# Microplate stacker handler, six racks

**Who needs it and why**
- Screening laboratories run readers and dispensers overnight. They need a benchtop machine that stores microplates in six upright racks and hands them, one at a time, to an instrument at either end, and takes them back.

**Volume and maker**
- 60 a year.
- The maker is a laboratory automation firm with machining, sheet metal, printing, moulding, finishing and electronics suppliers, and its own assembly.

**Plates**
- ANSI/SLAS 1 to 4: 127.76 x 85.48 x 14.35 mm.
- 40 plates a rack. A stack weighs up to 3.5 kg, one plate up to 200 g.
- Only the outside of a plate may be touched.

**Hand-over**
- Nest centre 100 mm beyond the end of the body, in line with the handler's plates, long side along its length.
- Plate underside 60 to 200 mm above the bench.
- Some nests are flat, with no room under the plate.
- Plates stay level within 1 degree.

**Size and mass**
- Within 1,450 mm long, 230 mm deep and 1,250 mm high, without plugs.
- At most 70 kg with empty racks.

**Racks**
- Lift out by hand without tools; filled from above or from the front.
- Cannot be seated the wrong way round, or pulled out while in use.

**Safety**
- No plate or stack falls when power or air fails.
- A plug-in stop pendant cuts motor power. The customer fits the front shield.

**Site**
- 230 V mains by an IEC 60320 C14 inlet; air at 6 bar by 6 mm tube; Ethernet and serial control.
- Wiped with 70% ethanol.
- Tied at bench level to the neighbours' integration plates.

---

## What the plates and the nests demand

Forty plates stand 40 x 14.35 = 574 mm high. A full stack weighs 34 N, and whatever holds it from two sides carries 17 N a side. One plate weighs 2 N. With a margin, design.py allows 40 N for a stack and 2.5 N for a plate. The hard limits are the 230 mm depth and a nest 100 mm past the body's end that may be flat.

## Getting a plate out of a tall, shallow machine

| Question | Chosen | Set aside | Why it loses |
|---|---|---|---|
| Which end of the stack? | bottom, with 100 mm of lift | top | the lift must follow 574 mm of stack |
| Where does the robot run? | under the stacks | in a lane in front | a plate's width more: 207 + 86 = 293 mm, over 230 |
| How does it reach the nest? | arms that swing out | rails past both ends | carriage centres 1,495 mm apart plus a 132 mm carriage make 1,627 mm, over 1,450 |
| What keeps the plate level? | 1:1 toothed belt in each arm | parallel links | links fall into line once in every 180 degrees; the swing covers 230 |
| How is it gripped? | steel points on the flange's long sides | fork underneath | a flat nest leaves no room |
| Base plate? | aluminium, 12 mm, 8 kg | steel | 15 kg more takes the machine to 77 kg, over 70 |

Six stations at 216 mm pitch give a body 1,295 mm long. Heads overhang a shallow cabinet, and the robot runs beneath them on two rails. Its travel of ±550 mm covers the end stations at ±540.

## Arms that reach up into a stack and down to a nest

Two arms on one cross shaft hold the plate between them. The shoulder is 140 mm above the bench and each arm is 226.5 mm long. A lift of 97 mm brings the points to the bottom plate in a rack.

A plate's underside lies at 140 + lift + 226.5 cos(angle) - 20.5 mm.
- Nest at 200 mm: 90 degrees, lift about 80 mm.
- Nest at 60 mm: 111 degrees, lift 22 mm. The arm then reaches 211 mm out, so the carriage stands at 536 mm, inside its travel.

The arms swing with the head raised 22 mm, where they clear the heads; for a higher nest the head rises after the swing. Fixed stops end the swing at ±115 degrees.

An 18:86 gear pair turns 0.4 N m of motor torque into 1.9 N m. A power-off brake of 0.3 N m holds 1.4 N m at the shaft; the arms with a plate need an estimated 0.94 N m, still to be tested. The lift uses a Tr8 x 2 screw. Its 5.2 degree lead angle is below the friction angle of about 8.5 degrees for brass on steel, so it holds unpowered.

## Squeezing without reaching under

Each arm rocks on a pin in its hub. A small gear motor turns an eccentric of 0.65 mm throw, 102 mm from that pin; the points are 263 mm from it, so they close by 1.3 x 263 / 102 = 3.4 mm. They meet the plate after 1.8 mm, and the rest bends the arm, which acts as the grip's spring. The squeeze is estimated at up to 26 N.

## Holding the stack while its bottom plate leaves

A rack stores its stack on two grippers, each on a springy tab of the rack's side. In the machine an air clamp draws each gripper back by its prong. The tab is two legs of 9 x 1.2 mm stainless steel. Opening it takes about 3.5 N and stresses it to about 100 MPa, half of yield.

The robot takes the weight, the clamps open, and the stack is set on two shelves that level it. The robot grips again, the shelves withdraw, and it raises the stack about 6 mm, which brings the second plate's flange level with the pads. The clamps close on the second plate, and the first is free.

A 12 mm clamp cylinder at 2.8 bar pushes with 113 x 0.28 = 32 N. Two pads hold 34 N if friction exceeds 34 / 64 = 0.53, hence rubber. Each pair of heads has its own regulator, as 6 bar would more than double the squeeze on the plate.

## Racks that go in one way

A rack drops 38 mm into its head. Two studs on its back push sprung, ramped bolts aside, which snap over them; solenoids release them at a lit button. Turned round, the studs land on top of the head. Two doors form the front corners. They swing 5.5 degrees, which puts their edges 65.6 mm from the middle, against 63.9 mm for half a plate.

## Materials and processes at 60 a year

Nearly everything is cut from stock without tooling.

| Pieces | Material | Process | What it asks of the shape |
|---|---|---|---|
| Base, uprights, beam, heads, carriage, lift block, arms, fingers | aluminium 6061-T6 | milled, anodised | round inner corners, pockets open to a cutter |
| Clamps, shelves, grippers, hubs, shoulder pulleys | aluminium 6061-T6 | milled, hard anodised | as above; these slide or rub |
| Cabinet panels, robot's flat covers | aluminium 5052-H32 | laser, brake, powder coat | holes clear of bends |
| Rack sides, doors, handles | stainless 304 | laser, brake | bend reliefs where a flange stops short |
| Robot shell, carriage cover, lids | PA12 | printed, painted | hollow shapes need no draft |
| Cross shaft, wrist axles | stainless 303 | turned, then drilled | shoulders for bearings |
| Gear; pinion | aluminium 7075-T6; brass C360 | turned, hobbed | hub beside the teeth |
| Door slide buttons, 720 a year | acetal | moulded | 8 degrees of draft on the cap |
| Gripper pads | rubber NBR | cut from sheet | flat |

Bought: rails, motors, belts, bearings, cylinders, valves, regulators, solenoid latches, sensors, 24 V supply, stop relay, inlet and connectors. The controller and three station boards are made to order.

## Built from the bench up, closed last

1. Base, rails, uprights, motor mount and feet.
2. Travel drive and belt, carriage, then the robot head on its guide rods.
3. Arms go on to dowels with their belts slack. Each finger is laid in level, and its eccentric axle tensions the belt.
4. Energy chain channel, beam, then six heads, each set by a gauge on the rails before its screws are tightened.
5. Rear panel with all services, wired through the open front. The front panels slide in last.
6. Racks.

## Check against the brief

- **Length, depth, height:** met. 1,295 mm of 1,450 with the arms upright; 207 mm of 230 over the rear sockets; 1,097 mm, or 1,134 with a handle raised, of 1,250.
- **Mass:** met as drawn, 61.9 kg of 70; the springs and wider heads named below must still be added.
- **40 plates:** met; (680 - 26) / 14.35 gives 45.
- **Nest positions:** met, as worked above.
- **Plates taken back:** to be tested. The hand-out runs in reverse, and the clamps shut on the returned plate at a lift of about 92 mm.
- **Level within 1 degree:** to be tested. The play of the shoulder pulley's screws sets it.
- **Flat nests:** to be tested. The finger's edge is 1.7 mm below its points, so for a flat nest they must grip in the top 0.7 mm of the 2.4 mm flange. The fingers must then be level within about 0.7 degree, tighter than the brief asks. That leaves nothing for error in height, so both errors must be worked out.
- **3.5 kg stack:** to be tested, both on the pads and on the points. At 26 N a side the points need a grip equal to friction of 0.65, so they must bite; if they slip, the cam's throw or the arm's stiffness must grow. They also mark the flange, which the buyer has yet to allow.
- **200 g plate:** to be tested with the same grip; the swing drive's 1.9 N m is twice the estimated need.
- **Only the outside touched:** met; points and pads press on the flange, and grippers and shelves reach only 63.9 - 60 = 3.9 mm under its rim.
- **Rack handling, one way round, locked in use:** met for a rack as filled; lifting one out after it has handed out a plate is to be tested. Its stack is then only pinched, and would drop out as the rack is lifted. The controller must therefore let the button release the locks only after the robot has set that stack back on top of the grippers. For that the lift rises 1 mm past the 97 mm at which it picks, to 98 of its 100 mm. The grip is the one to be tested with the 3.5 kg stack; until the stack is back, the rack stays locked.
- **Nothing falls:** not met on a slow leak; the rest is to be tested. Unpowered valves rest with clamps shut and shelves out under the stacks, and a check valve keeps the air in. A pressure switch reports lost air, and the shelves are run out. A slow leak after that is the weak spot, since the tabs alone do not pinch a stack: it may then slip about 21 mm on to the shelves. Springs must therefore shut the clamps and set the squeeze in the regulators' place, with air only to open them; their force and the opening pressure have to be worked out, and the head may grow wider. The heads stand 1 mm apart, so the pitch would grow too, by at most (1,450 - 1,295) / 6 = 25.8 mm. The model that follows doesn't have these springs yet, and they stand in the way of its release.
- **Stop pendant:** to be tested. Its loop holds in a relay on the rear panel, and the 24 V for the motors and the arms' brake runs through the relay's contacts, rated at 8 A against the supply's 6.5 A. With the controller alone in between, a fault there could keep the motors live.
- **Mains, air, data:** met by bought units: a C14 inlet for 250 V, a fitting for 6 mm tube, valves rated at 7 bar, and Ethernet and serial sockets.
- **Ethanol:** to be tested on painted nylon and on the pads.
- **Tie to neighbours:** not shown. Each end foot has a clamp bar in a recess 101 mm wide and 14 mm deep, but the buyer must be asked for the form of the neighbours' plates, and the bar fitted to it.

One more point stays open: an open gripper clears the plate by only about 0.3 mm a side, and the plate's play in the rack, (128.4 - 127.76) / 2 = 0.32 mm, uses that up. A longer clamp stroke and a wider head must be worked out along with the springs.

design.py (build123d, millimetres) builds the pieces and their assembly, and ends with product, the parts list, where each made piece names the folder of its shop programs. Its other words: bodies: what moves as one, the first standing still; joins: how the copies of a body hold; joints: a tree, each at 0 in the pose drawn; stops: copies that meet at the end of a range; loops: pins that close a linkage; couples: gears, screws, belts and cables; springs: their two ends; cables: drawn only; order: each copy with the way it comes from, and how far; show: about six seconds of the product at work; limbs: a latch, tab or flap that bends as part of its piece; carries: the load of its use; yearly: how many are made in a year; spec: the ratings, loads, sizes and flows of such a product. Part 1 of 3:

FILE: design.py
"""Six-rack microplate stacker handler: cabinet, six stacker heads, six front-loading racks and a two-arm robot."""
import itertools
import math
from functools import reduce

from build123d import *


# Base and cabinet; y = 0 is the face of the front panels
LENGTH, FRONT, BACK = 1295, -126, 65
SECTION, PITCH = 432, 216  # one panel; one station
FOOT_H, DECK, TOP = 11, 23, 411  # heights of the feet, the base and the cabinet
FOOT_L, MID_FOOT_L, FOOT_SCREW_Y, FOOT_SCREW_X = 125, 112, 40, 30
RECESS, TIE_SCREW_Y, TAG_X, TAG_L, TAG_SCREW_X = 14, 30, -618, 42, 14
PANEL_T, BEND_R, SLOT_H, SLIT_TOP = 2, 2, 10, 94
PANEL_SCREW_Z = (115, 215, 315)
UPRIGHT_X, UPRIGHT_T, BEAM_T, PANEL_GAP = 196.5, 20, 12, 0.5
HEEL_Y, HEEL_SCREW, CABLE_WAY_Z = 46, (5.5, 54.5), (165, 265, 350)
LID_X, LID_Z, LID_R, LID_HOLE, BARB = 80, 372, 30, 54, 0.35
SECTIONS = [k * SECTION for k in (-1, 0, 1)]
STATIONS = [(k - 2.5) * PITCH for k in range(6)]
UPRIGHTS = [x + s * UPRIGHT_X for x in SECTIONS for s in (-1, 1)]
MID_Y, INSIDE = (FRONT + BACK) / 2, BACK - PANEL_T
CABINET_Y, BEAM_Z = BACK / 2, TOP - BEAM_T

# Travel: two size 15 miniature rails and an HTD 3M belt
RAIL_Y, RAIL_L, RAIL_PITCH, RAIL_HOLES, BLOCK_H, BLOCK_HOLES = (-107, -29), 1280, 40, 32, 16, 25
TRAVEL, PULLEY_X, BELT_Y, BELT_Z, BELT_W = 550, 588, 33, 38, 9
BELT_PITCH, BELT_LAND, BELT_T, TRAVEL_TEETH, LEVEL_TEETH = 3, 0.38, 1.18, 20, 26
MOUNT_H, NEMA23_HOLES, NEMA17_HOLES = 35, 47.14, 31
TONGUE_W, TONGUE_Y, TONGUE_Z, BELT_SCREW_Z, BUFFER_D, BUFFER_H, BUFFER_Y = 30, -10, 24.5, 47.5, 14, 10, 14
IDLER_PLATE_T, IDLER_SCREWS, TENSION = 5, [(-5, -17), (-5, 17)], 6  # the slots' travel
TRAY_T, TRAY_X, TRAY_Y, TRAY_Z = 1.5, (-638, 208), (2.5, 19), (53, 108)  # the energy chain's channel
CHAIN_W, CHAIN_H, CHAIN_R, CHAIN_Y, CHAIN_X = 14, 12.5, 18, 11.5, (20, -6)  # x of the fixed and of the moving end
CHAIN_Z = [TRAY_Z[0] + TRAY_T + k * 2 * CHAIN_R for k in (0, 1)]
BUFFER_X = TRAVEL + (TONGUE_W + BUFFER_D) / 2
TRAVEL_R, LEVEL_R = (n * BELT_PITCH / (2 * math.pi) - BELT_LAND for n in (TRAVEL_TEETH, LEVEL_TEETH))

# Stacker head; heads, racks and their pieces lie about the middle of the plate
PLATE_Y, PLATE_L, PLATE_W, PLATE_H = -63, 127.76, 85.48, 14.35  # ANSI/SLAS 1 and 2
NEST_X, NEST_Y = 64.2, 43.1  # half of the ANSI/SLAS nest, 128.4 x 86.2
HEAD_X, HEAD_H, HEAD_FRONT, HEAD_BACK, MOUTH_X = 107.5, 44, -59, BACK - PLATE_Y, 54
SEAT, UNDER_T, WALL_Y = 6, 8, 50.5  # ledge under the rack; black underplate; back wall
RACK_PLAY, RACK_LEAD_IN = 0.3, 2.5  # the rack's pocket and the chamfer round its mouth
THROAT_X, THROAT_Y, THROAT_R, LEAD_IN = NEST_X + RACK_PLAY, NEST_Y + RACK_PLAY, 2.2, 1.2  # funnels a rising plate
BAY_X, BAY_Y, STROKE = 81, 23.5, 5
CYLINDER_L, CYLINDER_W, SHELF_H, CLAMP_H, CYLINDER_SCREW_Y, PORT_X = 18, 28, 12, 18, 10, (6, 13)
LOCK_X, LOCK_Y, LOCK_Z, LOCK_H, LOCK_STROKE = 56, 80, 19.5, 18, 4
BOLT_W, BOLT_H, BOLT_TIP, STUD_D, STUD_L, STUD_Z = 5, 9, 46, 5, 6, 6  # the lock's bolt snaps over a stud of the rack
DUCT_X, DUCT_Y, DUCT_W, BUTTON_Y = 91, 102, 14, 82
HEAD_SCREWS = [(s * 72, y) for s in (1, -1) for y in (76, 118)]
SENSOR_X, SENSOR_Z = 37, 28  # the right sensor sees the plates, and the left one the flag of a seated rack
NOTCH_Y, NOTCH_W, NOTCH_L = 38, 4, 18  # a sensor finds the cut corner at A1 as a plate goes by; a head has one, at its left rear corner
CYLINDER_X, CLAMP_Z, DUCT_H = BAY_X + CYLINDER_L / 2, SHELF_H + CLAMP_H / 2, SHELF_H + CLAMP_H

# Rack
RACK_H, SHEET, BAND_Z, BAND_H, GROOVE_H = 680, 1.2, (92, 643), 40, 30
FLANGE_X, TOE_H, DOOR_X, DOOR_EDGE = 47, 49, 58, -30
WINDOW_Y, WINDOW_Z, WINDOW_FULL = 25, 166, 330
TAB_Y, TAB_END, TAB_ROOT, TAB_SLOT = 21, 26, 150, (38, 138)
BAND_X, BAND_BACK, RELIEF_X, RELIEF_Y, ARM_X = 88, 62, 70, 22.5, 75.3
POST_Y, FLANGE_SCREW_X, GRIPPER_SCREW_Y, GRIPPER_SCREW_Z, DOOR_SCREW_Y = 33, 55, 15, 31.5, -35.5
HINGE, CATCH, DOOR_PLAY = (83, 36), (83.8, -6), 4  # hinge pin; catch pin; the door's swing at that pin
SLIDE_Y, SLIDE_TRAVEL, LATCH_H, LATCH_X, SPRING_X, SPRING_Y, SPRING_L = 9, 4, 14, 86, 80.7, -28, 17
PAD_X, PAD_T, GRIPPER_Z, PRONG = 60, 2, 17.5, (67.7, 70.7)
FLAG_X, FLAG_H, FLARE, FLARE_ANGLE = 33, 10, 0.8, 20  # the left side's flag; the bevel inside the rack's foot
HANDLE_T, HANDLE_H, HANDLE_Y, HANDLE_BEND, PIVOT_Y, PIVOT_Z, HANDLE_UP = 2.5, 13, 57, 5, -2, 10, 81
SPRING_D, SPRING_WIRE = 5, 0.5
WALL_X, HANDLE_X, RACK_Z = NEST_X + SHEET, RELIEF_X - 0.2, TOP + SEAT
POCKET_X, POCKET_Y, POCKET_R = (v + SHEET + RACK_PLAY for v in (NEST_X, NEST_Y, BEND_R))
DOOR_Z = sum(BAND_Z) / 2
DOOR_H = 2 * (RACK_H - DOOR_Z)
DOOR_SWING = math.degrees(DOOR_PLAY / (HINGE[1] - CATCH[1]))

# Robot; the head's pieces lie about the shoulder axis
SHOULDER_Z, LIFT, SWING = 140, 100, 115
SKIRT_X, SKIRT_Z, HORN, SADDLE_R = 66, 26, (57, 101), 69
CARRIAGE_Z, CARRIAGE_TOP, CARRIAGE_Y, CARRIAGE_WALL = DECK + BLOCK_H, 67, (-124, -5.5), 2.5
FASCIA_SCREW, SKIRT_SCREW, GUARD_X, GUARD_Y, GUARD_Z = (59, 51), (-50, 45), -71, (-60, -22), (64, 126)
SHELL_X, SHELL_TOP, SHELL_R, SHELL_WALL, FACE, COVER_T, SEAM_Z = 70, 147, 40, 4, 44, 1.5, -8
UPPER_SCREWS, LOWER_SCREWS = [(39, 135), (-39, 135), (63, -3), (-63, -3)], [(62.5, -13), (-62.5, -13)]
BLOCK_X, BLOCK_Y, BLOCK_Z, LUG = 59, 36, (-26, 29), (50, 18)
ROD_X, LIFT_Y, ROD_D, BUSH_D = 47, -5, 10, 19
LEAD_X, LEAD, LIFT_MOTOR_Z, NUT_HOLES = -18, 2, 61, 8
HOME_SENSOR, CABLE_WAY_X, CABLE_GROOVE_X = (12, PLATE_Y + 5), 25, 36
SHAFT_D, SHAFT_MID, BEARING_D, BEARING_W = 15, 17, 24, 5  # bearing 6802
GEAR_TEETH, PINION_TEETH, GEAR_Y, GEAR_W, PINION_LEAN = 86, 18, 13, 8, 12  # module 1
MOTOR_Y, MOTOR_PLATE_T, EAR_X, EAR_Y, FLANGE_T, FLANGE_SCREW, STOP_R = 14.5, 6, 27.5, 8, 5, 18.5, 26
SWING_MOTOR_L, BRAKE_L = 38, 18  # the brake with the encoder behind it
GEAR_HUB, PINION_HUB, PINION_BORE, SLEEVE_D, SLEEVE_BORE = 30, 14, 5.02, 14, 11
ROD_TOP, SLEEVE_L = SHOULDER_Z + BLOCK_Z[1] + LIFT, SHOULDER_Z + BLOCK_Z[0] - CARRIAGE_TOP
PINION_X, PINION_Z = ((GEAR_TEETH + PINION_TEETH) / 2 * f(math.radians(PINION_LEAN)) for f in (math.sin, math.cos))

# Arm; y runs along it, and z outward from the head's cover
ARM_L, ARM_W, TAIL, HUB_R = 226.5, 33, (56.5, -37), 47
ARM_BASE, ARM_IN, ARM_FLOOR, ARM_OUT, RIDGE = 3.3, 5, 9.4, 13.5, 14.3
HUB_IN, HUB_OUT, HUB_FLOOR, HUB_TOP, HUB_SCREW_X = 1, 7.5, 9.2, 12.6, 4.5
LANE, LEVEL_W, LEVEL_Z = (9.5, 14.3), 4, 6.9  # the levelling belt's lanes, width and middle
ROCKER_Y, ROCKER_Z, ROCKER_L, CAM_Y, CAM_D, THROW, GRIP_Y = -56, 8, 50, 44.2, 6, 0.65, 54
GRIP_L, SPACER_L, CAM_BEARING_Y = 32, 5, 49  # the N20 motor, and the 623 bearing on its shaft
APEX_Y = 97
KEYHOLE, KEYHOLE_L, KEYHOLE_WEB, KEY_STUD_D = (42, -40), 5, 1.5, 5.4
FINGER_L, FINGER_DROP, POINT_X, POINT_Y, FINGER_IN, FINGER_T = 60, 21, 25.5, -19.3, 2, 2.5
POINT_L, POINT_OUT, DISC_RELIEF = 4, 1.5, 0.8
AXLE_D, AXLE_FLANGE, AXLE_Z, ECCENTRIC, WRIST_BORE = 8, 14, (2.8, 4.3), 0.6, 10
GRIP_Z, SHAFT_END, SHAFT_SHOULDER = RIDGE - 5, FACE + HUB_FLOOR, BLOCK_Y - BEARING_W - 1.05
CAM_L, CAM_BORE, CAM_FLAT, GROOVE_D, GROOVE_IN = 4, 3.04, 1.02, 2, 0.2  # the cam's D hole; HTD 3M grooves
CAM_SLOT = [GRIP_Z - THROW + s * (CAM_D / 2 + 0.03) for s in (-1, 1)]
GRIP_ANGLE = math.degrees(2 * THROW / (CAM_Y + CAM_L / 2 - ROCKER_Y))

# Services on the rear panel, as (x, z)
SUPPLY, INLET, EARTH, HOOD, HOOD_L, HOOD_T = (-400, 170), (-570, 150), (-570, 200), (-455, 255), 310, 1.5
AIR, CHECK_VALVE, PRESSURE_SWITCH = (-275, 120), (-275, 185), (-275, 300)
SOCKETS = [(x, 115) for x in (-50, 0, 50)]  # pendant, serial, Ethernet
SERVER, STOP_RELAY, BOND = (125, 115), (-125, 115), (45, 215)  # the bond's (y, z) on an upright
CONTROLLER, CONTROLLER_SIZE, STATION_BOARD, STATION_BOARD_SIZE = (0, 205), (160, 90), (-110, 310), (100, 60)
VALVES, VENTS, BOARD_T, BOARD_MARGIN, STANDOFF = (0, 320), (-400, 400), 1.6, 5, 8
CONTROLLER_PORTS = {"supply": (-72, -18), "stop relay": (-58, -38), "serial": (-44, -38), "network": (-28, -38), "lift": (0, -38), "swing": (27, -38), "travel": (54, -38),
                    "brake": (73, -24), "grip": (73, 0), "air": (25, 38), "bus 1": (-50, 38), "bus 2": (-25, 38), "bus 3": (0, 38)}
STATION_PORTS = {"bus": (-25, -23), "valves": (43, 0), "head 1": (-24, 23), "head 2": (12, 23)}

COARSE = {2: 0.4, 2.5: 0.45, 3: 0.5, 4: 0.7, 5: 0.8, 6: 1}
CLEAR = {2.5: 2.9, 3: 3.4, 4: 4.5, 5: 5.5, 6: 6.6}
CAP = {2: 3.8, 2.5: 4.5, 3: 5.5, 4: 7, 5: 8.5, 6: 10}
SUNK_HEAD = 4.7  # M2.5, undercut so that it lies flush in thin sheet
CLINCH = 0.08
UP, DOWN, LEFT, RIGHT, FORE, AFT = (0, 0, 1), (0, 0, -1), (-1, 0, 0), (1, 0, 0), (0, -1, 0), (0, 1, 0)
ON, UNDER = (Align.CENTER, Align.CENTER, Align.MIN), (Align.CENTER, Align.CENTER, Align.MAX)
CUT = Mode.SUBTRACT
XY, YZ, XZ = Plane.XY, Plane.YZ, Plane.XZ  # XZ faces the front


# Features

def at(x, y, z, way=UP):
    """A place on a face that looks along way."""
    return Plane((x, y, z), x_dir=AFT if way[0] else RIGHT, z_dir=way).location


def each(*levels):
    return [reduce(lambda a, b: a * b, chain) for chain in itertools.product(*levels)]


def grid(dx, dy, x=0, y=0):
    return [(x + i * dx / 2, y + j * dy / 2) for i in (-1, 1) for j in (-1, 1)]


def mirrored(*half):
    return [*half, *[(-x, *rest) for x, *rest in reversed(half) if x]]


def polygon(corners):
    """An outline; a third number rounds that corner."""
    with BuildSketch() as shape:
        Polygon(*[c[:2] for c in corners], align=None)
        for x, y, r in (c for c in corners if len(c) > 2):
            fillet(shape.vertices().sort_by_distance((x, y, 0))[0], r)
    return shape.sketch


def pad(shape, low, high, mode=Mode.ADD, plane=XY):
    """Extrudes a sketch, or a list of corners, from low to high over the plane."""
    extrude(plane.offset(low) * (polygon(shape) if isinstance(shape, list) else shape), high - low, dir=plane.z_dir, mode=mode)


def box(x0, x1, y0, y1, low, high, r=0, mode=Mode.ADD, plane=XY):
    pad([(x, y, r) if r else (x, y) for x, y in ((x0, y0), (x1, y0), (x1, y1), (x0, y1))], low, high, mode, plane)


def boss(d, low, high, x=0, y=0, mode=Mode.ADD, plane=XY):
    with Locations(plane.location * Pos(x, y, low)):
        Cylinder(d / 2, high - low, align=ON, mode=mode)


def drill(places, d, depth):
    with Locations(*places):
        Cylinder(d / 2, depth, align=UNDER, mode=CUT)


def tap(places, d, depth):
    """A blind thread over its deeper core hole."""
    drill(places, d, depth)
    drill(places, d - COARSE[d], depth + 3 * COARSE[d])


def counterbore(places, d, depth, sunk):
    """For cap screws whose heads seat at the places."""
    drill(places, CLEAR[d], depth)
    drill(each(places, [Pos(0, 0, sunk)]), CAP[d] + 1, sunk)


def countersink(places, head, hole, depth):
    drill(places, hole, depth)
    with Locations(*places):
        Cone(hole / 2, head / 2, (head - hole) / 2, align=UNDER, mode=CUT)


def thread(d, start, end, male=False, pitch=None):
    return {"male": male, "d": d, "pitch": pitch or COARSE[d], "from": list(start), "to": list(end)}


# Screw seats, in the coordinates of one of the pieces that they join
TURNED, FLIPPED = [Rot(), Rot(0, 0, 180)], [Rot(), Rot(0, 180, 0)]  # right hand, left hand
FEET = [Pos(s * (LENGTH - FOOT_L) / 2, MID_Y, 0) * turn for s, turn in zip((1, -1), TURNED)]
FOOT_SEATS = [at(x, y, 6, DOWN) for x, y in grid(2 * FOOT_SCREW_X, 2 * FOOT_SCREW_Y)[::3]]
TIE_SEATS = [at(FOOT_L / 2 - 6, s * TIE_SCREW_Y, FOOT_H / 2, RIGHT) for s in (1, -1)]
RAIL_SEATS = [at((k - (RAIL_HOLES - 1) / 2) * RAIL_PITCH, 0, 5.5) for k in range(RAIL_HOLES)]
HEEL_SEATS = [at(s * HEEL_SCREW[0], HEEL_SCREW[1], DECK, DOWN) for s in (1, -1)]
TRAY_SEAT, TRAY_POSTS = at(6, CHAIN_Y, TRAY_Z[1], DOWN), [Pos(UPRIGHTS[k], 0, 0) for k in (0, 2, 3)]
CHAIN_ENDS = [Pos(x, CHAIN_Y + y, z) for x, y, z in zip(CHAIN_X, (0, 1), CHAIN_Z)]
MOUNT_SEATS = [at(x, 22.5, 0, DOWN) for x in (-14, 14)]
NEMA23_SEATS = [at(x, y, 0) for x, y in grid(NEMA23_HOLES, NEMA23_HOLES)]
NEMA17_SEATS = [at(x, y, 0) for x, y in grid(NEMA17_HOLES, NEMA17_HOLES)]
CYLINDER_SEATS = [at(CYLINDER_X, s * CYLINDER_SCREW_Y, -UNDER_T, DOWN) for s in (1, -1)]
SIDE_SEATS = [at(NEST_X, POST_Y, 0, LEFT), at(NEST_X, -POST_Y, 0, LEFT), at(FLANGE_SCREW_X, NEST_Y, 0, FORE)]
GRIPPER_SEATS = [at(NEST_X, s * GRIPPER_SCREW_Y, GRIPPER_SCREW_Z, LEFT) for s in (1, -1)]
DOOR_SEATS = [at(ARM_X - SHEET, DOOR_SCREW_Y, z - DOOR_Z, LEFT) for z in BAND_Z]
BLOCK_SEATS = [at(x, y, CARRIAGE_Z + 7) for rail in RAIL_Y for x, y in grid(BLOCK_HOLES, BLOCK_HOLES, 0, rail)]
TONGUE_SEATS = [at(x, TONGUE_Y, CARRIAGE_Z + 7) for x in (-7, 7)]
BELT_SEATS = [at(x, 15, BELT_SCREW_Z, FORE) for x in (-9, 9)]
SKIRT_SEATS = [at(s * SKIRT_X, *SKIRT_SCREW, (s, 0, 0)) for s in (1, -1)]
NUT_SEATS = [at(LEAD_X, LIFT_Y + s * NUT_HOLES, BLOCK_Z[0] - 3.5, DOWN) for s in (1, -1)]
LUG_SEATS = [at(s * LUG[0], -BLOCK_Y - 3, LUG[1], FORE) for s in (1, -1)]
EAR_SEATS = [at(PINION_X + s * EAR_X, EAR_Y, BLOCK_Z[1] + 8) for s in (1, -1)]
FACES = [turn * Pos(0, -FACE, 0) * Rot(90, 0, 0) for turn in TURNED]  # the head's front and rear cover
FLANGE_SEATS = [at(0, s * FLANGE_SCREW, BLOCK_Y + FLANGE_T - FACE) for s in (1, -1)]
HUB_SEATS = [at(s * HUB_SCREW_X, 0, HUB_TOP - 0.9) for s in (1, -1)]
KEYHOLES = mirrored(KEYHOLE)
HOOD_HOLES = [(s * (HOOD_L / 2 - 15), 11) for s in (1, -1)]
SUPPLY_HOLES, INLET_HOLES, PAIR = grid(117, 77), [(-20, 0), (20, 0)], [(-10, 0), (10, 0)]
BOARD_HOLES = [(x, z) for (cx, cz), (w, h) in [(CONTROLLER, CONTROLLER_SIZE)] + [((x + STATION_BOARD[0], STATION_BOARD[1]), STATION_BOARD_SIZE) for x in SECTIONS]
               for x, z in grid(w - 2 * BOARD_MARGIN, h - 2 * BOARD_MARGIN, cx, cz)]
REAR_HOLES = [(x, z) for x in UPRIGHTS for z in PANEL_SCREW_Z[::2]]
UNIT_HOLES = [(x + dx, z) for x, z in [SERVER, STOP_RELAY, CHECK_VALVE, PRESSURE_SWITCH, *[(u + cx, cz) for u in SECTIONS for cx, cz in (VALVES, (LID_X, LID_Z))]] for dx, _ in PAIR]


# Base and cabinet

def make_base():
    t = DECK - FOOT_H
    with BuildPart() as base:
        box(-LENGTH / 2, LENGTH / 2, FRONT, BACK, 0, t, 2)
        drill([at(seat.position.X, y, t) for y in RAIL_Y for seat in RAIL_SEATS], 3, t)
        drill(each([*FEET, Pos(0, MID_Y, 0)], FOOT_SEATS, [Pos(0, 0, 6)]), 5, t)
        counterbore(each([Pos(x, 0, 6 - DECK) for x in UPRIGHTS], HEEL_SEATS), 5, t, 6)
        counterbore(each([Pos(PULLEY_X, BELT_Y, 6)], MOUNT_SEATS), 5, t, 6)
        drill([at(x - PULLEY_X, BELT_Y + y, t) for x, y in IDLER_SCREWS], 4, t)
        drill([at(s * BUFFER_X, BUFFER_Y, t) for s in (1, -1)], 6, t)  # buffers
        tap([at(TAG_X + s * TAG_SCREW_X, FRONT, t / 2, FORE) for s in (1, -1)], 3, 6)
    return base.part


def make_end_foot():
    x, y = FOOT_L / 2, (BACK - FRONT) / 2
    half = [(-x, y, 8), (9, y), (9, y - 12, 2.4), (14, y - 12, 2.4), (14, y), (x, y, 2), (x, 50.5), (x - RECESS, 50.5, 4.2)]
    with BuildPart() as foot:
        pad(half + [(a, -b, *r) for a, b, *r in reversed(half)], 0, FOOT_H)
        counterbore(FOOT_SEATS, 5, FOOT_H, 6)
        tap(each(TIE_SEATS, [Pos(0, 0, 6 - RECESS)]), 4, 10)
    return foot.part


def make_middle_foot():
    with BuildPart() as foot:
        box(-MID_FOOT_L / 2, MID_FOOT_L / 2, FRONT - MID_Y, BACK - MID_Y, 0, FOOT_H, 20)
        counterbore(FOOT_SEATS, 5, FOOT_H, 6)
    return foot.part


def make_tie_clamp():
    """Clamps the integration plate of the next instrument into the foot's recess."""
    with BuildPart() as bar:
        box(-46, 46, -4.8, 4.8, 6 - RECESS, 4.5, 2)
        counterbore([at(s * TIE_SCREW_Y, 0, 0) for s in (1, -1)], 4, RECESS, 4.5)
    return bar.part


def make_tag_plate():
    with BuildPart() as plate:
        box(-TAG_L / 2, TAG_L / 2, -4.5, 4.5, 0, SHEET, 1.5)
        drill([at(s * TAG_SCREW_X, 0, SHEET) for s in (1, -1)], CLEAR[3], SHEET)
    return plate.part


def make_upright():
    t = UPRIGHT_T / 2
    with BuildPart() as post:
        pad([(HEEL_Y, DECK), (INSIDE, DECK), (INSIDE, BEAM_Z), (PANEL_T, BEAM_Z), (PANEL_T, TRAY_Z[1]), (30, TRAY_Z[1], 7), (30, 56, 4), (HEEL_Y, 56, 7)], -t, t, plane=YZ)
        for z in CABLE_WAY_Z:
            box(CABINET_Y - 16, CABINET_Y + 16, z - 22, z + 22, -t, t, 10, CUT, YZ)
        tap([at(0, PANEL_T, z, FORE) for z in PANEL_SCREW_Z] + [at(0, INSIDE, z, AFT) for z in PANEL_SCREW_Z[::2]], 4, 10)
        tap(HEEL_SEATS, 5, 16)
        tap([at(0, CABINET_Y, BEAM_Z)], 6, 14)
        tap([TRAY_SEAT], 3, 8)
        drill([at(t, *BOND, RIGHT)], 4, UPRIGHT_T)  # for an earth lead
    return post.part


def make_beam():
    with BuildPart() as beam:
        box(PANEL_T + BEND_R - LENGTH / 2, LENGTH / 2 - PANEL_T - BEND_R, PANEL_T, INSIDE, 0, BEAM_T)
        for x in STATIONS:
            box(x - 40, x + 40, CABINET_Y - 18, CABINET_Y + 18, 0, BEAM_T, 10, CUT)
        drill([at(x + dx, PLATE_Y + y, BEAM_T) for x in STATIONS for dx, y in HEAD_SCREWS], CLEAR[6], BEAM_T)  # wide: a gauge on the rails sets each head
        counterbore([at(x, CABINET_Y, BEAM_T - 6.5) for x in UPRIGHTS], 6, BEAM_T, 6.5)
    return beam.part


def make_front_panel(end=0):
    """end: -1 or 1 for the panel that wraps round that end of the cabinet. The panels slide out sideways for service."""
    edge, outer, low, deck, top = SECTION / 2 - 0.4, LENGTH / 2 - SECTION, DECK + SLOT_H, DECK + PANEL_GAP, TOP - PANEL_GAP
    seam = [(edge - 2, low), (edge - 2, SLIT_TOP), (edge, SLIT_TOP + 2), (edge, top)]
    toe = [(outer - 29, low), (outer - 21, deck), (outer - PANEL_T - BEND_R, deck), (outer - PANEL_T - BEND_R, top)]
    with BuildPart() as panel:
        pad((toe if end > 0 else seam) + [(-x, z) for x, z in reversed(toe if end < 0 else seam)], 0, PANEL_T)
        if end:
            x0, x1, z = outer - 10, outer - PANEL_T, PANEL_T - BACK
            wing = [(x0, PANEL_T), (outer, PANEL_T, PANEL_T + BEND_R), (outer, z), (x1, z), (x1, 0, BEND_R), (x0, 0)]
            pad([(end * x, *rest) for x, *rest in wing], -top, -deck, plane=XZ)
        drill([at(s * UPRIGHT_X, z, PANEL_T) for s in (1, -1) for z in PANEL_SCREW_Z], CLEAR[4], PANEL_T)
        drill([at(LID_X, LID_Z, PANEL_T)], LID_HOLE, PANEL_T)
    return panel.part


def make_rear_panel():
    """It carries the services, which are wired and piped from the front."""
    x, low, high = LENGTH / 2 - PANEL_T - PANEL_GAP, DECK + PANEL_GAP, TOP - PANEL_GAP
    with BuildSketch() as blank:
        Polygon((-x, low), (x, low), (x, high), (-x, high), align=None)
        for d, spots in ((CLEAR[4], REAR_HOLES), (4, [EARTH]), (4.2, BOARD_HOLES), (16.2, [*SOCKETS, AIR]),
                         (CLEAR[3], UNIT_HOLES + [(u + a, v + b) for (u, v), pattern in ((SUPPLY, SUPPLY_HOLES), (INLET, INLET_HOLES), (HOOD, HOOD_HOLES)) for a, b in pattern])):
            with Locations(*spots):
                Circle(d / 2, mode=CUT)
        with Locations(INLET):
            RectangleRounded(27.5, 47.5, 1.5, mode=CUT)
        with Locations(*[(v, z) for v in VENTS for z in (85, 236)]), GridLocations(12, 0, 10, 1):
            SlotOverall(30, 4, rotation=90, mode=CUT)
    with BuildPart() as panel:
        pad(blank.sketch, -PANEL_T, 0)
    return panel.part


def make_hood():
    """A roof over the mains parts; its flange is bedded on the rear panel in silicone."""
    with BuildPart() as hood:
        pad([(18, 0), (18, HOOD_T), (HOOD_T, HOOD_T, BEND_R), (HOOD_T, 52), (0, 52), (0, 0, BEND_R + HOOD_T)], -HOOD_L / 2, HOOD_L / 2, plane=YZ)
        drill([at(x, y, HOOD_T) for x, y in HOOD_HOLES], CLEAR[3], HOOD_T)
    return hood.part


def make_chain_tray():
    """A channel under the uprights, open to the rear, in which the energy chain rolls."""
    (y0, y1), (z0, z1), t = TRAY_Y, TRAY_Z, TRAY_T
    with BuildPart() as tray:
        pad([(y1, z0), (y1, z0 + t), (y0 + t, z0 + t, BEND_R), (y0 + t, z1 - t, BEND_R), (y1, z1 - t), (y1, z1), (y0, z1, BEND_R + t), (y0, z0, BEND_R + t)], *TRAY_X, plane=YZ)
        drill(each(TRAY_POSTS, [TRAY_SEAT], [Pos(0, 0, t)]) + CHAIN_ENDS[:1], CLEAR[3], t)
    return tray.part


def make_lid():
    """Snaps over the regulator by three ramped barbs on springy spans of its collar; a fingernail lifts its ear."""
    r, catch = LID_HOLE / 2, -PANEL_T
    with BuildPart() as lid:
        boss(2 * LID_R, 0, 2.2)
        boss(14, 0, 2.2, LID_R)
        box(LID_R + 2, LID_R + 8, -8, 8, 0, 1.2, mode=CUT)
        boss(LID_HOLE - 0.4, -6, 0)
        boss(LID_HOLE - 2.8, -6, 0, mode=CUT)
        for angle in (0, 120, 240):
            side = XZ.rotated((0, 0, angle))
            box(r / 2, r, catch + 0.4, 0, -20, 20, mode=CUT, plane=side)
            pad([(r - 1, catch), (r, catch), (r + BARB, catch - 0.5), (r + BARB, catch - 1), (r - 1, -6)], -2, 2, plane=side)
    return lid.part


def make_idler_plate():
    """Slides on its slots to tension the travel belt."""
    with BuildPart() as plate:
        box(-16, 7, -23, 23, 0, IDLER_PLATE_T, 4)
        boss(5, 0, IDLER_PLATE_T, mode=CUT)
        with BuildSketch(), Locations(*IDLER_SCREWS):
            SlotCenterToCenter(TENSION, CLEAR[4])
        extrude(amount=IDLER_PLATE_T, mode=CUT)
    return plate.part


def make_motor_mount():
    with BuildPart() as mount:
        box(-30, 30, -29, 29, 0, MOUNT_H, 3)
        box(-45, 18, -45, 15, 0, MOUNT_H - 5, 8.5, CUT)
        boss(38.2, 0, MOUNT_H, mode=CUT)  # NEMA 23 register
        tap(each([Pos(0, 0, MOUNT_H)], NEMA23_SEATS), 4, 8)
        tap(MOUNT_SEATS, 5, 12)
    return mount.part


# Stacker head

def head_plan(inset=0):
    with BuildSketch() as plan:
        with BuildLine():
            x, front = HEAD_X - inset, HEAD_FRONT + inset
            Polyline((x, 50), (x, HEAD_BACK), (0, HEAD_BACK), (0, front), (x - 20.5, front))
            RadiusArc((x - 20.5, front), (x, 50), -300)
        make_face()
        fillet(plan.vertices().sort_by_distance((x - 20.5, front, 0))[0], 9)
        mirror(about=YZ)
    return plan.sketch


def head_opening(x, y, r):
    return mirrored((MOUTH_X, HEAD_FRONT - 10), (MOUTH_X, -y, 2), (x, -y, r), (x, -BAY_Y), (BAY_X, -BAY_Y, 4.2), (BAY_X, BAY_Y, 4.2), (x, BAY_Y), (x, y, r),
                    (FLANGE_X - 1, y), (FLANGE_X - 1, WALL_Y, 4.2), (26, WALL_Y, 3), (22, -PLATE_Y, 12))


def make_head(funnel=True):
    ceiling = LOCK_Z + LOCK_H / 2
    with BuildPart() as head:
        pad(head_plan(), 0, HEAD_H)
        pad(head_opening(THROAT_X, THROAT_Y, THROAT_R), 0, SEAT, CUT)
        pad(head_opening(POCKET_X, POCKET_Y, 4.2), SEAT, HEAD_H, CUT)
        fillet(head.edges().filter_by(Axis.Z).filter_by(lambda e: abs(e.center().Y - HEAD_FRONT) < 0.01 and abs(e.center().X) < MOUTH_X + 1), 3)
        for x, y in grid(2 * (NEST_X - BEND_R), 2 * (NEST_Y - BEND_R)):
            boss(8.4, SEAT, HEAD_H, x, y, CUT)  # clear of the rack's bends
        box(-43, 43, 69, 116, 0, 36, 6.5, CUT)  # room for tubes and leads
        box(-DUCT_X, DUCT_X, DUCT_Y - 5, DUCT_Y + 7, 0, DUCT_H, mode=CUT)
        for s in (1, -1):
            box(s * (DUCT_X - DUCT_W / 2), s * (DUCT_X + DUCT_W / 2), 0, DUCT_Y + 7, 0, DUCT_H, 4.2, CUT)
            box(s * (BAY_X - 9), s * (BAY_X + CYLINDER_L + 0.2), -CYLINDER_W / 2 - 0.2, CYLINDER_W / 2 + 0.2, 0, DUCT_H, 4.2, CUT)
            box(s * LOCK_X - 8.2, s * LOCK_X + 8.2, LOCK_Y - 14.2, LOCK_Y + 14.2, 0, ceiling, 4.2, CUT)
            box(s * LOCK_X - 4.2, s * LOCK_X + 4.2, LOCK_Y, DUCT_Y, 0, ceiling, mode=CUT)
            box(s * LOCK_X - 3.2, s * LOCK_X + 3.2, NEST_Y - 5, LOCK_Y, 0, LOCK_Z + BOLT_H / 2 + 0.2, mode=CUT)
            box(s * LOCK_X - 4.3, s * LOCK_X + 4.3, NEST_Y - 6, WALL_Y, SEAT, HEAD_H, 4.2, CUT)  # the rack's stud goes down here
        box(-DUCT_X, -MOUTH_X, NOTCH_Y - NOTCH_W / 2 - 0.2, NOTCH_Y + NOTCH_W / 2 + 0.2, 0, NOTCH_W + 0.1, mode=CUT)
        tap(each(TURNED, CYLINDER_SEATS, [Pos(0, 0, -UNDER_T - DUCT_H)]), 4, 8.5)
        tap([at(x, y, 0, DOWN) for x, y in HEAD_SCREWS], 5, 12)
        counterbore([at(s * LOCK_X, LOCK_Y, HEAD_H - 3.5) for s in (1, -1)], 3, HEAD_H - 3.5 - ceiling, 3.5)
        drill([at(-DUCT_X, BUTTON_Y, HEAD_H)], 12, HEAD_H - DUCT_H)  # M12 x 1
        drill([at(s * SENSOR_X, WALL_Y, SENSOR_Z, FORE) for s in (1, -1)], 8, 25)  # M8 x 1
        for face, x, y, r, lead in [(XY, THROAT_X, THROAT_Y, THROAT_R, LEAD_IN), (XY.offset(HEAD_H).reverse(), POCKET_X, POCKET_Y, POCKET_R, RACK_LEAD_IN)] * funnel:
            with BuildSketch(face):
                RectangleRounded(2 * (x + lead), 2 * (y + lead), r + lead)
            extrude(amount=lead + 0.5, taper=45, mode=CUT)
    return head.part


def make_underplate():
    x, y = THROAT_X + LEAD_IN, THROAT_Y + LEAD_IN
    with BuildSketch() as plan:
        add(head_plan(2))
        add(polygon([(MOUTH_X + 2, -70), (MOUTH_X + 2, -y), (x, -y), (x, y), (FLANGE_X, y),
                     (FLANGE_X, -PLATE_Y - 0.5), (HEAD_X, -PLATE_Y - 0.5), (HEAD_X, -70)]), mode=Mode.INTERSECT)
    with BuildPart() as plate:
        pad(plan.sketch, -UNDER_T / 2, UNDER_T / 2)
        drill(each([Pos(0, 0, UNDER_T / 2)], CYLINDER_SEATS), CLEAR[4], UNDER_T)
    return plate.part


def make_clamp():
    """Its slot takes the prong of the rack's gripper."""
    x0, x1, low = NEST_X + 0.8, BAY_X - STROKE, SHELF_H - 1
    with BuildPart() as clamp:
        pad([(x0, low), (x1, low), (x1, CLAMP_Z + 8), (PRONG[1] + 1.2, CLAMP_Z + 8), (PRONG[1] + 0.4, CLAMP_Z + 6), (PRONG[1] + 0.4, low + 2.4, 1.6),
             (PRONG[0] - 0.1, low + 2.4, 1.6), (PRONG[0] - 0.1, CLAMP_Z - 1.5), (PRONG[0] - 0.9, CLAMP_Z - 0.5), (x0, CLAMP_Z - 0.5)], -7, 7, plane=XZ)
        drill([at(x1, 0, CLAMP_Z, RIGHT)], 4, x1 - PRONG[1])
    return clamp.part


def make_shelf():
    x0, x1 = NEST_X + 0.8, BAY_X - 0.5
    with BuildPart() as shelf:
        pad([(x1, -19), (x1, 19), (x0, 19, 1), (x0, 10, 1), (x1 - 8, 10, 3.2), (x1 - 8, -10, 3.2), (x0, -10, 1), (x0, -19, 1)], 0.1, SEAT)
        box(x1 - 8, x1, -19, 19, SEAT, SHELF_H - 1.5)
        drill([at(x1, 0, SHELF_H / 2, RIGHT)], 3, x1 - x0)
    return shelf.part


# Rack

def make_rack_side(hand=1, flared=True):
    y, r, rise = NEST_Y + SHEET, BEND_R + SHEET, FLARE / math.tan(math.radians(FLARE_ANGLE))
    with BuildSketch() as cuts:
        with BuildLine():
            Polyline((WINDOW_Y, WINDOW_FULL), (WINDOW_Y, RACK_H - 4), (WINDOW_Y + 4, RACK_H), (0, RACK_H), (0, WINDOW_Z - 8))
            TangentArc((WINDOW_Y, WINDOW_FULL), (0, WINDOW_Z - 8), tangent=(0, -1))
        make_face()
        add(polygon([(0, 0), (TAB_Y + 2, 0), (TAB_Y + 2, TAB_ROOT, 0.9), (TAB_Y, TAB_ROOT, 0.9), (TAB_Y, TAB_END + 0.2), (0, TAB_END + 0.2)]))
        mirror(about=YZ)
        fillet(cuts.vertices().sort_by_distance((0, WINDOW_Z, 0))[0], 3)
        with Locations((0, sum(TAB_SLOT) / 2)):
            SlotOverall(TAB_SLOT[1] - TAB_SLOT[0], 24, rotation=90)
    with BuildPart() as side:
        pad([(FLANGE_X, NEST_Y), (NEST_X, NEST_Y, BEND_R), (NEST_X, -NEST_Y, BEND_R), (MOUTH_X, -NEST_Y), (MOUTH_X, -y), (WALL_X, -y, r), (WALL_X, y, r), (FLANGE_X, y)], 0, RACK_H)
        box(0, WALL_X, -y, BEND_R - NEST_Y, TOE_H, RACK_H, mode=CUT)
        box(-y - 5, BEND_R + 1 - NEST_Y, TOE_H, TOE_H + 2, NEST_X - BEND_R, WALL_X, 0.9, CUT, YZ)  # bend relief
        pad(cuts.sketch, NEST_X, WALL_X, CUT, YZ)
        pad([(FLANGE_X, RACK_H - 4), (FLANGE_X + 4, RACK_H), (FLANGE_X, RACK_H)], -y, -NEST_Y, CUT, XZ)
        countersink(each([Pos(0, 0, z) for z in BAND_Z], SIDE_SEATS) + GRIPPER_SEATS, SUNK_HEAD, 3.1, SHEET)
        drill([at(LOCK_X, y, STUD_Z, AFT)], STUD_D, SHEET)
        if hand < 0:
            box(FLAG_X, FLANGE_X, SENSOR_Z - SEAT - FLAG_H / 2, SENSOR_Z - SEAT + FLAG_H / 2, -y, -NEST_Y, plane=XZ)
        if flared:  # leads a rising plate in
            pad([(NEST_X, 0), (NEST_X + FLARE, 0), (NEST_X, rise)], BEND_R - NEST_Y, NEST_Y - BEND_R, CUT, XZ)
            for s in (1, -1):
                pad([(s * NEST_Y, 0), (s * (NEST_Y + FLARE), 0), (s * NEST_Y, rise)], FLANGE_X, NEST_X - BEND_R, CUT, YZ)
    return side.part if hand > 0 else mirror(side.part, YZ)


def make_band():
    y, h = NEST_Y + SHEET, BAND_H / 2
    with BuildSketch() as plan:
        add(polygon(mirrored((FLANGE_X - 0.5, 54, 5), (FLANGE_X - 0.5, y), (WALL_X, y, 3.2), (WALL_X, RELIEF_Y), (RELIEF_X, RELIEF_Y, 3.2), (RELIEF_X, -RELIEF_Y, 3.2),
                             (WALL_X, -RELIEF_Y), (WALL_X, -41), (71.5, -41, 2), (71.5, -28.5, 3.2), (BAND_X, -24, 9), (BAND_X, 54, 16), (0, BAND_BACK + 3, 400))))
    with BuildPart() as band:
        pad(plan.sketch, -h, h)
        for s in (1, -1):
            box(s * (ARM_X - 0.3), s * BAND_X, -BAND_BACK, BAND_BACK, -GROOVE_H / 2, GROOVE_H / 2, mode=CUT)
            drill([at(s * x, v, h) for x, v in (HINGE, CATCH)], 3.98, BAND_H)
            drill([at(s * RELIEF_X, PIVOT_Y, PIVOT_Z, (-s, 0, 0))], 3, 6)
        drill(each(FLIPPED, SIDE_SEATS), 2.5, 18)
    return band.part


def make_door():
    y, x, h = -NEST_Y - SHEET, ARM_X - SHEET, DOOR_H / 2
    with BuildPart() as door:
        pad([(DOOR_X, y), (ARM_X, y, BEND_R + SHEET), (ARM_X, DOOR_EDGE), (x, DOOR_EDGE), (x, -NEST_Y, BEND_R), (DOOR_X, -NEST_Y)], -h, h)
        for s in (1, -1):
            pad([(DOOR_X, s * (h - 4)), (DOOR_X + 4, s * h), (DOOR_X, s * h)], NEST_Y, -y, CUT, XZ)
        drill(DOOR_SEATS, CLEAR[3], SHEET)
    return door.part


def make_door_arm(latched=False):
    """The lower arm carries the thumb tab and the latch."""
    h, end = GROOVE_H / 2 - 0.2, HINGE[1] + 5
    nose = [(ARM_X, -46), (80, -46, 3.2), (81.5, -59, 1), (84.5, -59, 1), (BAND_X, -46, 10)] if latched else [(ARM_X, -42), (BAND_X, -42, 9)]
    with BuildPart() as arm:
        pad([*nose, (BAND_X, end, 4.9), (HINGE[0] - 5, end, 4), (ARM_X, HINGE[1] - 8)], -h, h)
        drill([at(*HINGE, h)], 4.1, 2 * h)
        drill([at(CATCH[0] - DOOR_PLAY / 2, CATCH[1], h)], 4 + DOOR_PLAY, 2 * h)  # its walls stop the door both ways
        tap([at(ARM_X, DOOR_SCREW_Y, 0, LEFT)], 3, 7)
        if latched:
            box(SPRING_Y, SLIDE_Y + 12, -LATCH_H / 2 - 0.1, LATCH_H / 2 + 0.1, ARM_X, LATCH_X, 2.2, CUT, YZ)
            box(SLIDE_Y - 5 - SLIDE_TRAVEL, SLIDE_Y + 5, -3.1, 3.1, LATCH_X, BAND_X, 2.2, CUT, YZ)
    return arm.part


def make_latch():
    """Its nose lies behind the catch pin; with the door open it waits on the pin, and snaps home as the door shuts."""
    x0, x1, y = ARM_X + 0.2, LATCH_X - 0.1, CATCH[1]
    with BuildPart() as latch:
        pad([(x0, y - 11), (x1, y - 11), (x1, y - 3), (CATCH[0] - 2.1, y - 3, 1.6), (CATCH[0] - 2.1, y + 1.5, 0.5), (x0 + 2, y + 1.5, 1.6), (x0 + 2, y + 7, 1.6), (x1, y + 7),
             (x1, SLIDE_Y + 8), (x0, SLIDE_Y + 8)], -LATCH_H / 2, LATCH_H / 2)
        drill([at(SPRING_X, y - 11, 0, FORE)], 5.4, SPRING_Y + SPRING_L - y + 11)
        drill([at(x1, SLIDE_Y, 0, RIGHT)], 2.5, x1 - x0)
    return latch.part


def make_spring():
    return make_round((SPRING_D, 0, SPRING_L), bore=SPRING_D - 2 * SPRING_WIRE)


def make_slide_button():
    with BuildPart() as button:
        with BuildSketch():
            SlotOverall(22, 18, rotation=90)
        extrude(amount=2.5, taper=8)
        with BuildSketch(XY.reverse()):
            RectangleRounded(10, 5.9, 2.3)
        extrude(amount=BAND_X - LATCH_X + 0.2)
        countersink([at(0, 0, 2.5)], SUNK_HEAD, 2.7, 6)
    return button.part


def make_gripper():
    """The stack rests on its nose, or is pinched by its pad; its prong hangs in the head's clamp."""
    nose, low = PAD_X + PAD_T, SHELF_H + 3 - SEAT
    with BuildPart() as gripper:
        pad([(nose, GRIPPER_Z), (PRONG[0], GRIPPER_Z), (PRONG[0], low), (PRONG[1], low), (PRONG[1], TAB_END + 11), (WALL_X, TAB_END + 11), (WALL_X, TAB_END), (nose, TAB_END)], -TAB_Y, TAB_Y, plane=XZ)
        drill(GRIPPER_SEATS, 2.5, 10)
    return gripper.part


def make_gripper_pad():
    with BuildPart() as rubber:
        box(-TAB_Y + 1, TAB_Y - 1, GRIPPER_Z + 0.5, TAB_END, 0, PAD_T, 1)
    return rubber.part


def make_handle():
    """It lies on the upper band, about whose middle it is drawn."""
    x, low = HANDLE_X, BAND_H / 2
    y, high = HANDLE_Y + HANDLE_T, low + HANDLE_H
    with BuildPart() as handle:
        pad(mirrored((x, -20), (x, y, HANDLE_BEND + HANDLE_T)) + mirrored((HANDLE_T - x, -20), (HANDLE_T - x, HANDLE_Y, HANDLE_BEND)), 0, high)
        pad([(y + 1, high), (PIVOT_Y + 9, high, 6), (PIVOT_Y - 11, PIVOT_Z - 6, 5), (PIVOT_Y + 4, PIVOT_Z - 6, 5), (PIVOT_Y + 12, low, 3), (y + 1, low)], -x, x, Mode.INTERSECT, YZ)
        drill([at(x, PIVOT_Y, PIVOT_Z, RIGHT)], 4.3, 2 * x)
    return handle.part


# Carriage

def make_carriage():
    x, y = SKIRT_X - CARRIAGE_WALL, PLATE_Y + LIFT_Y
    with BuildPart() as carriage:
        box(-x, x, *CARRIAGE_Y, CARRIAGE_Z, CARRIAGE_TOP)
        box(LEAD_X - 21.6, LEAD_X + 21.6, y - 21.6, y + 21.6, CARRIAGE_Z, LIFT_MOTOR_Z, 5.2, CUT)
        boss(22.1, LIFT_MOTOR_Z, CARRIAGE_TOP, LEAD_X, y, CUT)  # NEMA 17 register
        drill(each([Pos(LEAD_X, y, CARRIAGE_TOP)], NEMA17_SEATS), CLEAR[3], CARRIAGE_TOP - LIFT_MOTOR_Z)
        drill([at(s * ROD_X, y, CARRIAGE_TOP) for s in (1, -1)], ROD_D + 0.03, CARRIAGE_TOP - CARRIAGE_Z)
        counterbore(BLOCK_SEATS + TONGUE_SEATS, 3, 7, CARRIAGE_TOP - CARRIAGE_Z - 7)
        boss(12, CARRIAGE_Z, CARRIAGE_TOP, CABLE_WAY_X, y, CUT)
        box(CABLE_GROOVE_X - 5.5, CABLE_GROOVE_X + 5.5, y + 12, 5, CARRIAGE_Z, CARRIAGE_Z + 6, 5.2, CUT)  # takes the cables over the rear rail
        boss(8, CARRIAGE_Z, CARRIAGE_TOP, *HOME_SENSOR, CUT)  # M8 x 1
        tap(each(SKIRT_SEATS, [Pos(0, 0, -CARRIAGE_WALL)]) + [at(s * FASCIA_SCREW[0], CARRIAGE_Y[0], FASCIA_SCREW[1], FORE) for s in (1, -1)], 3, 8)
    return carriage.part


def skirt_outline(inset=0):
    with BuildSketch() as face:
        x = SKIRT_X - inset
        add(polygon(mirrored((x, SKIRT_Z), (x, 88, 40), (HORN[0] - 6 - inset, HORN[1] + 10))))
        with Locations((0, SHOULDER_Z)):
            Circle(SADDLE_R + inset, mode=CUT)
        fillet(face.vertices().group_by(Axis.Y)[-1], 1.2)
    return face.sketch


def make_carriage_cover():
    front, rear, x = -CARRIAGE_Y[0], -CARRIAGE_Y[1] - CARRIAGE_WALL, SKIRT_X + 1
    with BuildPart() as cover:
        pad(skirt_outline(), rear, front, plane=XZ)
        pad(skirt_outline(CARRIAGE_WALL), rear + CARRIAGE_WALL - 0.3, front, CUT, XZ)
        for y0, y1 in ((-front, RAIL_Y[0] + 17), (RAIL_Y[1] - 10, -rear)):  # clear of the rails and the tongue
            box(-x, x, y0, y1, SKIRT_Z, DECK + 11.5, mode=CUT)
        box(-ROD_X - 9, ROD_X + 9, PLATE_Y + LIFT_Y - 21, PLATE_Y + LIFT_Y + 21, CARRIAGE_TOP, SHOULDER_Z, 8, CUT)
        box(GUARD_Y[0] + 3, GUARD_Y[1] - 3, GUARD_Z[0] + 2, GUARD_Z[0] + 14, GUARD_X, 1 - SKIRT_X, 2, plane=YZ)  # carries the guard
        box(-80, -37, 52, 59, -x, CARRIAGE_WALL - SKIRT_X, 3.4, CUT, YZ)
        drill(SKIRT_SEATS, CLEAR[3], CARRIAGE_WALL)
    return cover.part


def make_fascia():
    with BuildPart() as plate:
        pad(skirt_outline(), 0, PANEL_T)
        drill([at(s * FASCIA_SCREW[0], FASCIA_SCREW[1], PANEL_T) for s in (1, -1)], CLEAR[3], PANEL_T)
    return plate.part


def make_guard():
    with BuildPart() as guard:
        box(*GUARD_Y, *GUARD_Z, -PANEL_T, 0, 1.5)
    return guard.part


def make_tongue():
    """Reaches under the front panels to the belt; its blade drives the energy chain, and the leads are tied along its side."""
    run, blade, top = BELT_Y - TRAVEL_R - BELT_T, TRAY_Y[1] + 1, CHAIN_Z[1]
    with BuildPart() as tongue:
        pad([(TONGUE_Y - 2.8, TONGUE_Z), (run, TONGUE_Z), (run, 51), (15, 51), (15, 29, 4.2), (TONGUE_Y + 4, 29, 4.2), (TONGUE_Y + 4, CARRIAGE_Z), (TONGUE_Y - 2.8, CARRIAGE_Z)],
            -TONGUE_W / 2, TONGUE_W / 2, plane=YZ)
        pad([(run, 50), (run, top), (8.5, top), (8.5, top - 3), (blade, top - 3, 4.2), (blade, 51, 2.2), (15, 51), (15, 50)], -TONGUE_W / 2, 3, plane=YZ)
        drill(CHAIN_ENDS[1:], CLEAR[3], 3)
        tap(each(TONGUE_SEATS, [Pos(0, 0, -7)]), 3, 8)
        drill(BELT_SEATS, CLEAR[3], 10)
    return tongue.part


def make_belt_clamp(grooved=True):
    """The belt's teeth lie in its grooves."""
    run = BELT_Y - TRAVEL_R
    with BuildPart() as clamp:
        box(-TONGUE_W / 2, TONGUE_W / 2, run, run + 5, BELT_Z - 6, 52)
        box(-TONGUE_W / 2, TONGUE_W / 2, run - BELT_T, run, BELT_Z + 5, 52)
        drill(BELT_SEATS, 3, 20)
        if grooved:
            drill([at(k * BELT_PITCH, run + GROOVE_IN, BELT_Z - 6, DOWN) for k in range(-4, 5)], GROOVE_D, 11)
    return clamp.part


def make_sleeve():
    """The lift's lower stop."""
    return make_round((SLEEVE_D, 0, SLEEVE_L), bore=SLEEVE_BORE)


# Robot head

def make_lift_block():
    low, high = BLOCK_Z
    with BuildPart() as block:
        box(-BLOCK_X, BLOCK_X, -BLOCK_Y, BLOCK_Y, low, high)
        box(-48, 48, GEAR_Y - 1, GEAR_Y + 2 * GEAR_W + 1, low, high, 6.5, CUT)
        drill([at(0, -BLOCK_Y, 0, FORE)], BEARING_D, 2 * BLOCK_Y)
        drill([at(s * ROD_X, LIFT_Y, high) for s in (1, -1)], BUSH_D + 0.03, high - low)
        drill([at(LEAD_X, LIFT_Y, high)], 9, high - low)
        drill([at(LEAD_X, LIFT_Y, low, DOWN)], 10.4, 12)
        drill([at(CABLE_WAY_X, LIFT_Y, high)], 12, high - low)
        box(CABLE_WAY_X - 7, CABLE_WAY_X + 7, -BLOCK_Y - 7, LIFT_Y + 7, high - 8, high, 6.5, CUT)  # takes the swing motor's cable to its rear end
        tap(each(NUT_SEATS, [Pos(0, 0, -3.5)]) + each(EAR_SEATS, [Pos(0, 0, -8)]) + each(LUG_SEATS, [Pos(0, 0, -3)]), 3, 8)
        tap(each(FACES, FLANGE_SEATS, [Pos(0, 0, -FLANGE_T)]), 3, 7)
    return block.part

def make_motor_plate():
    """Its ears reach back beside the motor, to the lift block's top."""
    low, ear = BLOCK_Z[1] - PINION_Z, EAR_Y - MOTOR_Y
    with BuildPart() as plate:
        pad(mirrored((EAR_X + 4.5, low), (EAR_X + 4.5, low + 8), (21, low + 8, 2.2), (21, 21, 4)), 0, MOTOR_PLATE_T)
        for s in (1, -1):
            box(s * (EAR_X - 4.5), s * (EAR_X + 4.5), low, low + 8, ear - 4, 0)
        boss(22.1, 0, MOTOR_PLATE_T, mode=CUT)  # NEMA 17 register
        counterbore(each([Pos(0, 0, MOTOR_PLATE_T - 3.2)], NEMA17_SEATS), 3, MOTOR_PLATE_T, 3.2)
        drill([at(s * EAR_X, low + 8, ear, AFT) for s in (1, -1)], CLEAR[3], 8)
    return plate.part


def make_cross_shaft():
    with BuildPart() as shaft:
        boss(SHAFT_D, -SHAFT_END, SHAFT_END)
        boss(SHAFT_MID - 0.02, -SHAFT_SHOULDER, SHAFT_SHOULDER)
        box(-5, 5, SHAFT_MID / 2 - 1, SHAFT_MID, GEAR_Y - 1, GEAR_Y + GEAR_W + 1, mode=CUT)  # flat for the set screw
        tap([at(s * HUB_SCREW_X, 0, e * SHAFT_END, (0, 0, e)) for s in (1, -1) for e in (1, -1)], 3, 9)
        drill([at(0, s * HUB_SCREW_X, e * SHAFT_END, (0, 0, e)) for s in (1, -1) for e in (1, -1)], 2.98, 8.5)  # dowels, in line at both ends
    return shaft.part


def make_gear(teeth=GEAR_TEETH, hub=GEAR_HUB, bore=SHAFT_MID, screw=4):
    """Module 1, 20 degrees, 0.1 of backlash; the hub's end lies on z = 0."""
    pitch = teeth / 2
    base, involute = pitch * math.cos(math.radians(20)), lambda a: math.tan(a) - a
    half = lambda r: (math.pi / 2 - 0.05) / teeth + involute(math.radians(20)) - involute(math.acos(min(base / r, 1)))
    radii = [pitch - 1.25, max(base, pitch - 0.6), pitch + 0.2, pitch + 1]
    flanks = [(r, 2 * math.pi * k / teeth + s * half(r)) for k in range(teeth) for s in (-1, 1) for r in radii[::-s]]
    with BuildPart() as gear:
        pad([(r * math.cos(a), r * math.sin(a)) for r, a in flanks], GEAR_W, 2 * GEAR_W)
        boss(hub, 0, GEAR_W)
        boss(bore, 0, 2 * GEAR_W, mode=CUT)
        drill([at(0, hub / 2, GEAR_W / 2, AFT)], screw, hub / 2)
    return gear.part


def make_pinion():
    return make_gear(PINION_TEETH, PINION_HUB, PINION_BORE, 3)


def pulley_grooves(teeth_on, low, high):
    """HTD 3M, turned on by so many teeth."""
    with Locations((0, 0, low)), PolarLocations(LEVEL_R - GROOVE_IN, LEVEL_TEETH, teeth_on * 360 / LEVEL_TEETH):
        Cylinder(GROOVE_D / 2, high - low, align=ON, mode=CUT)
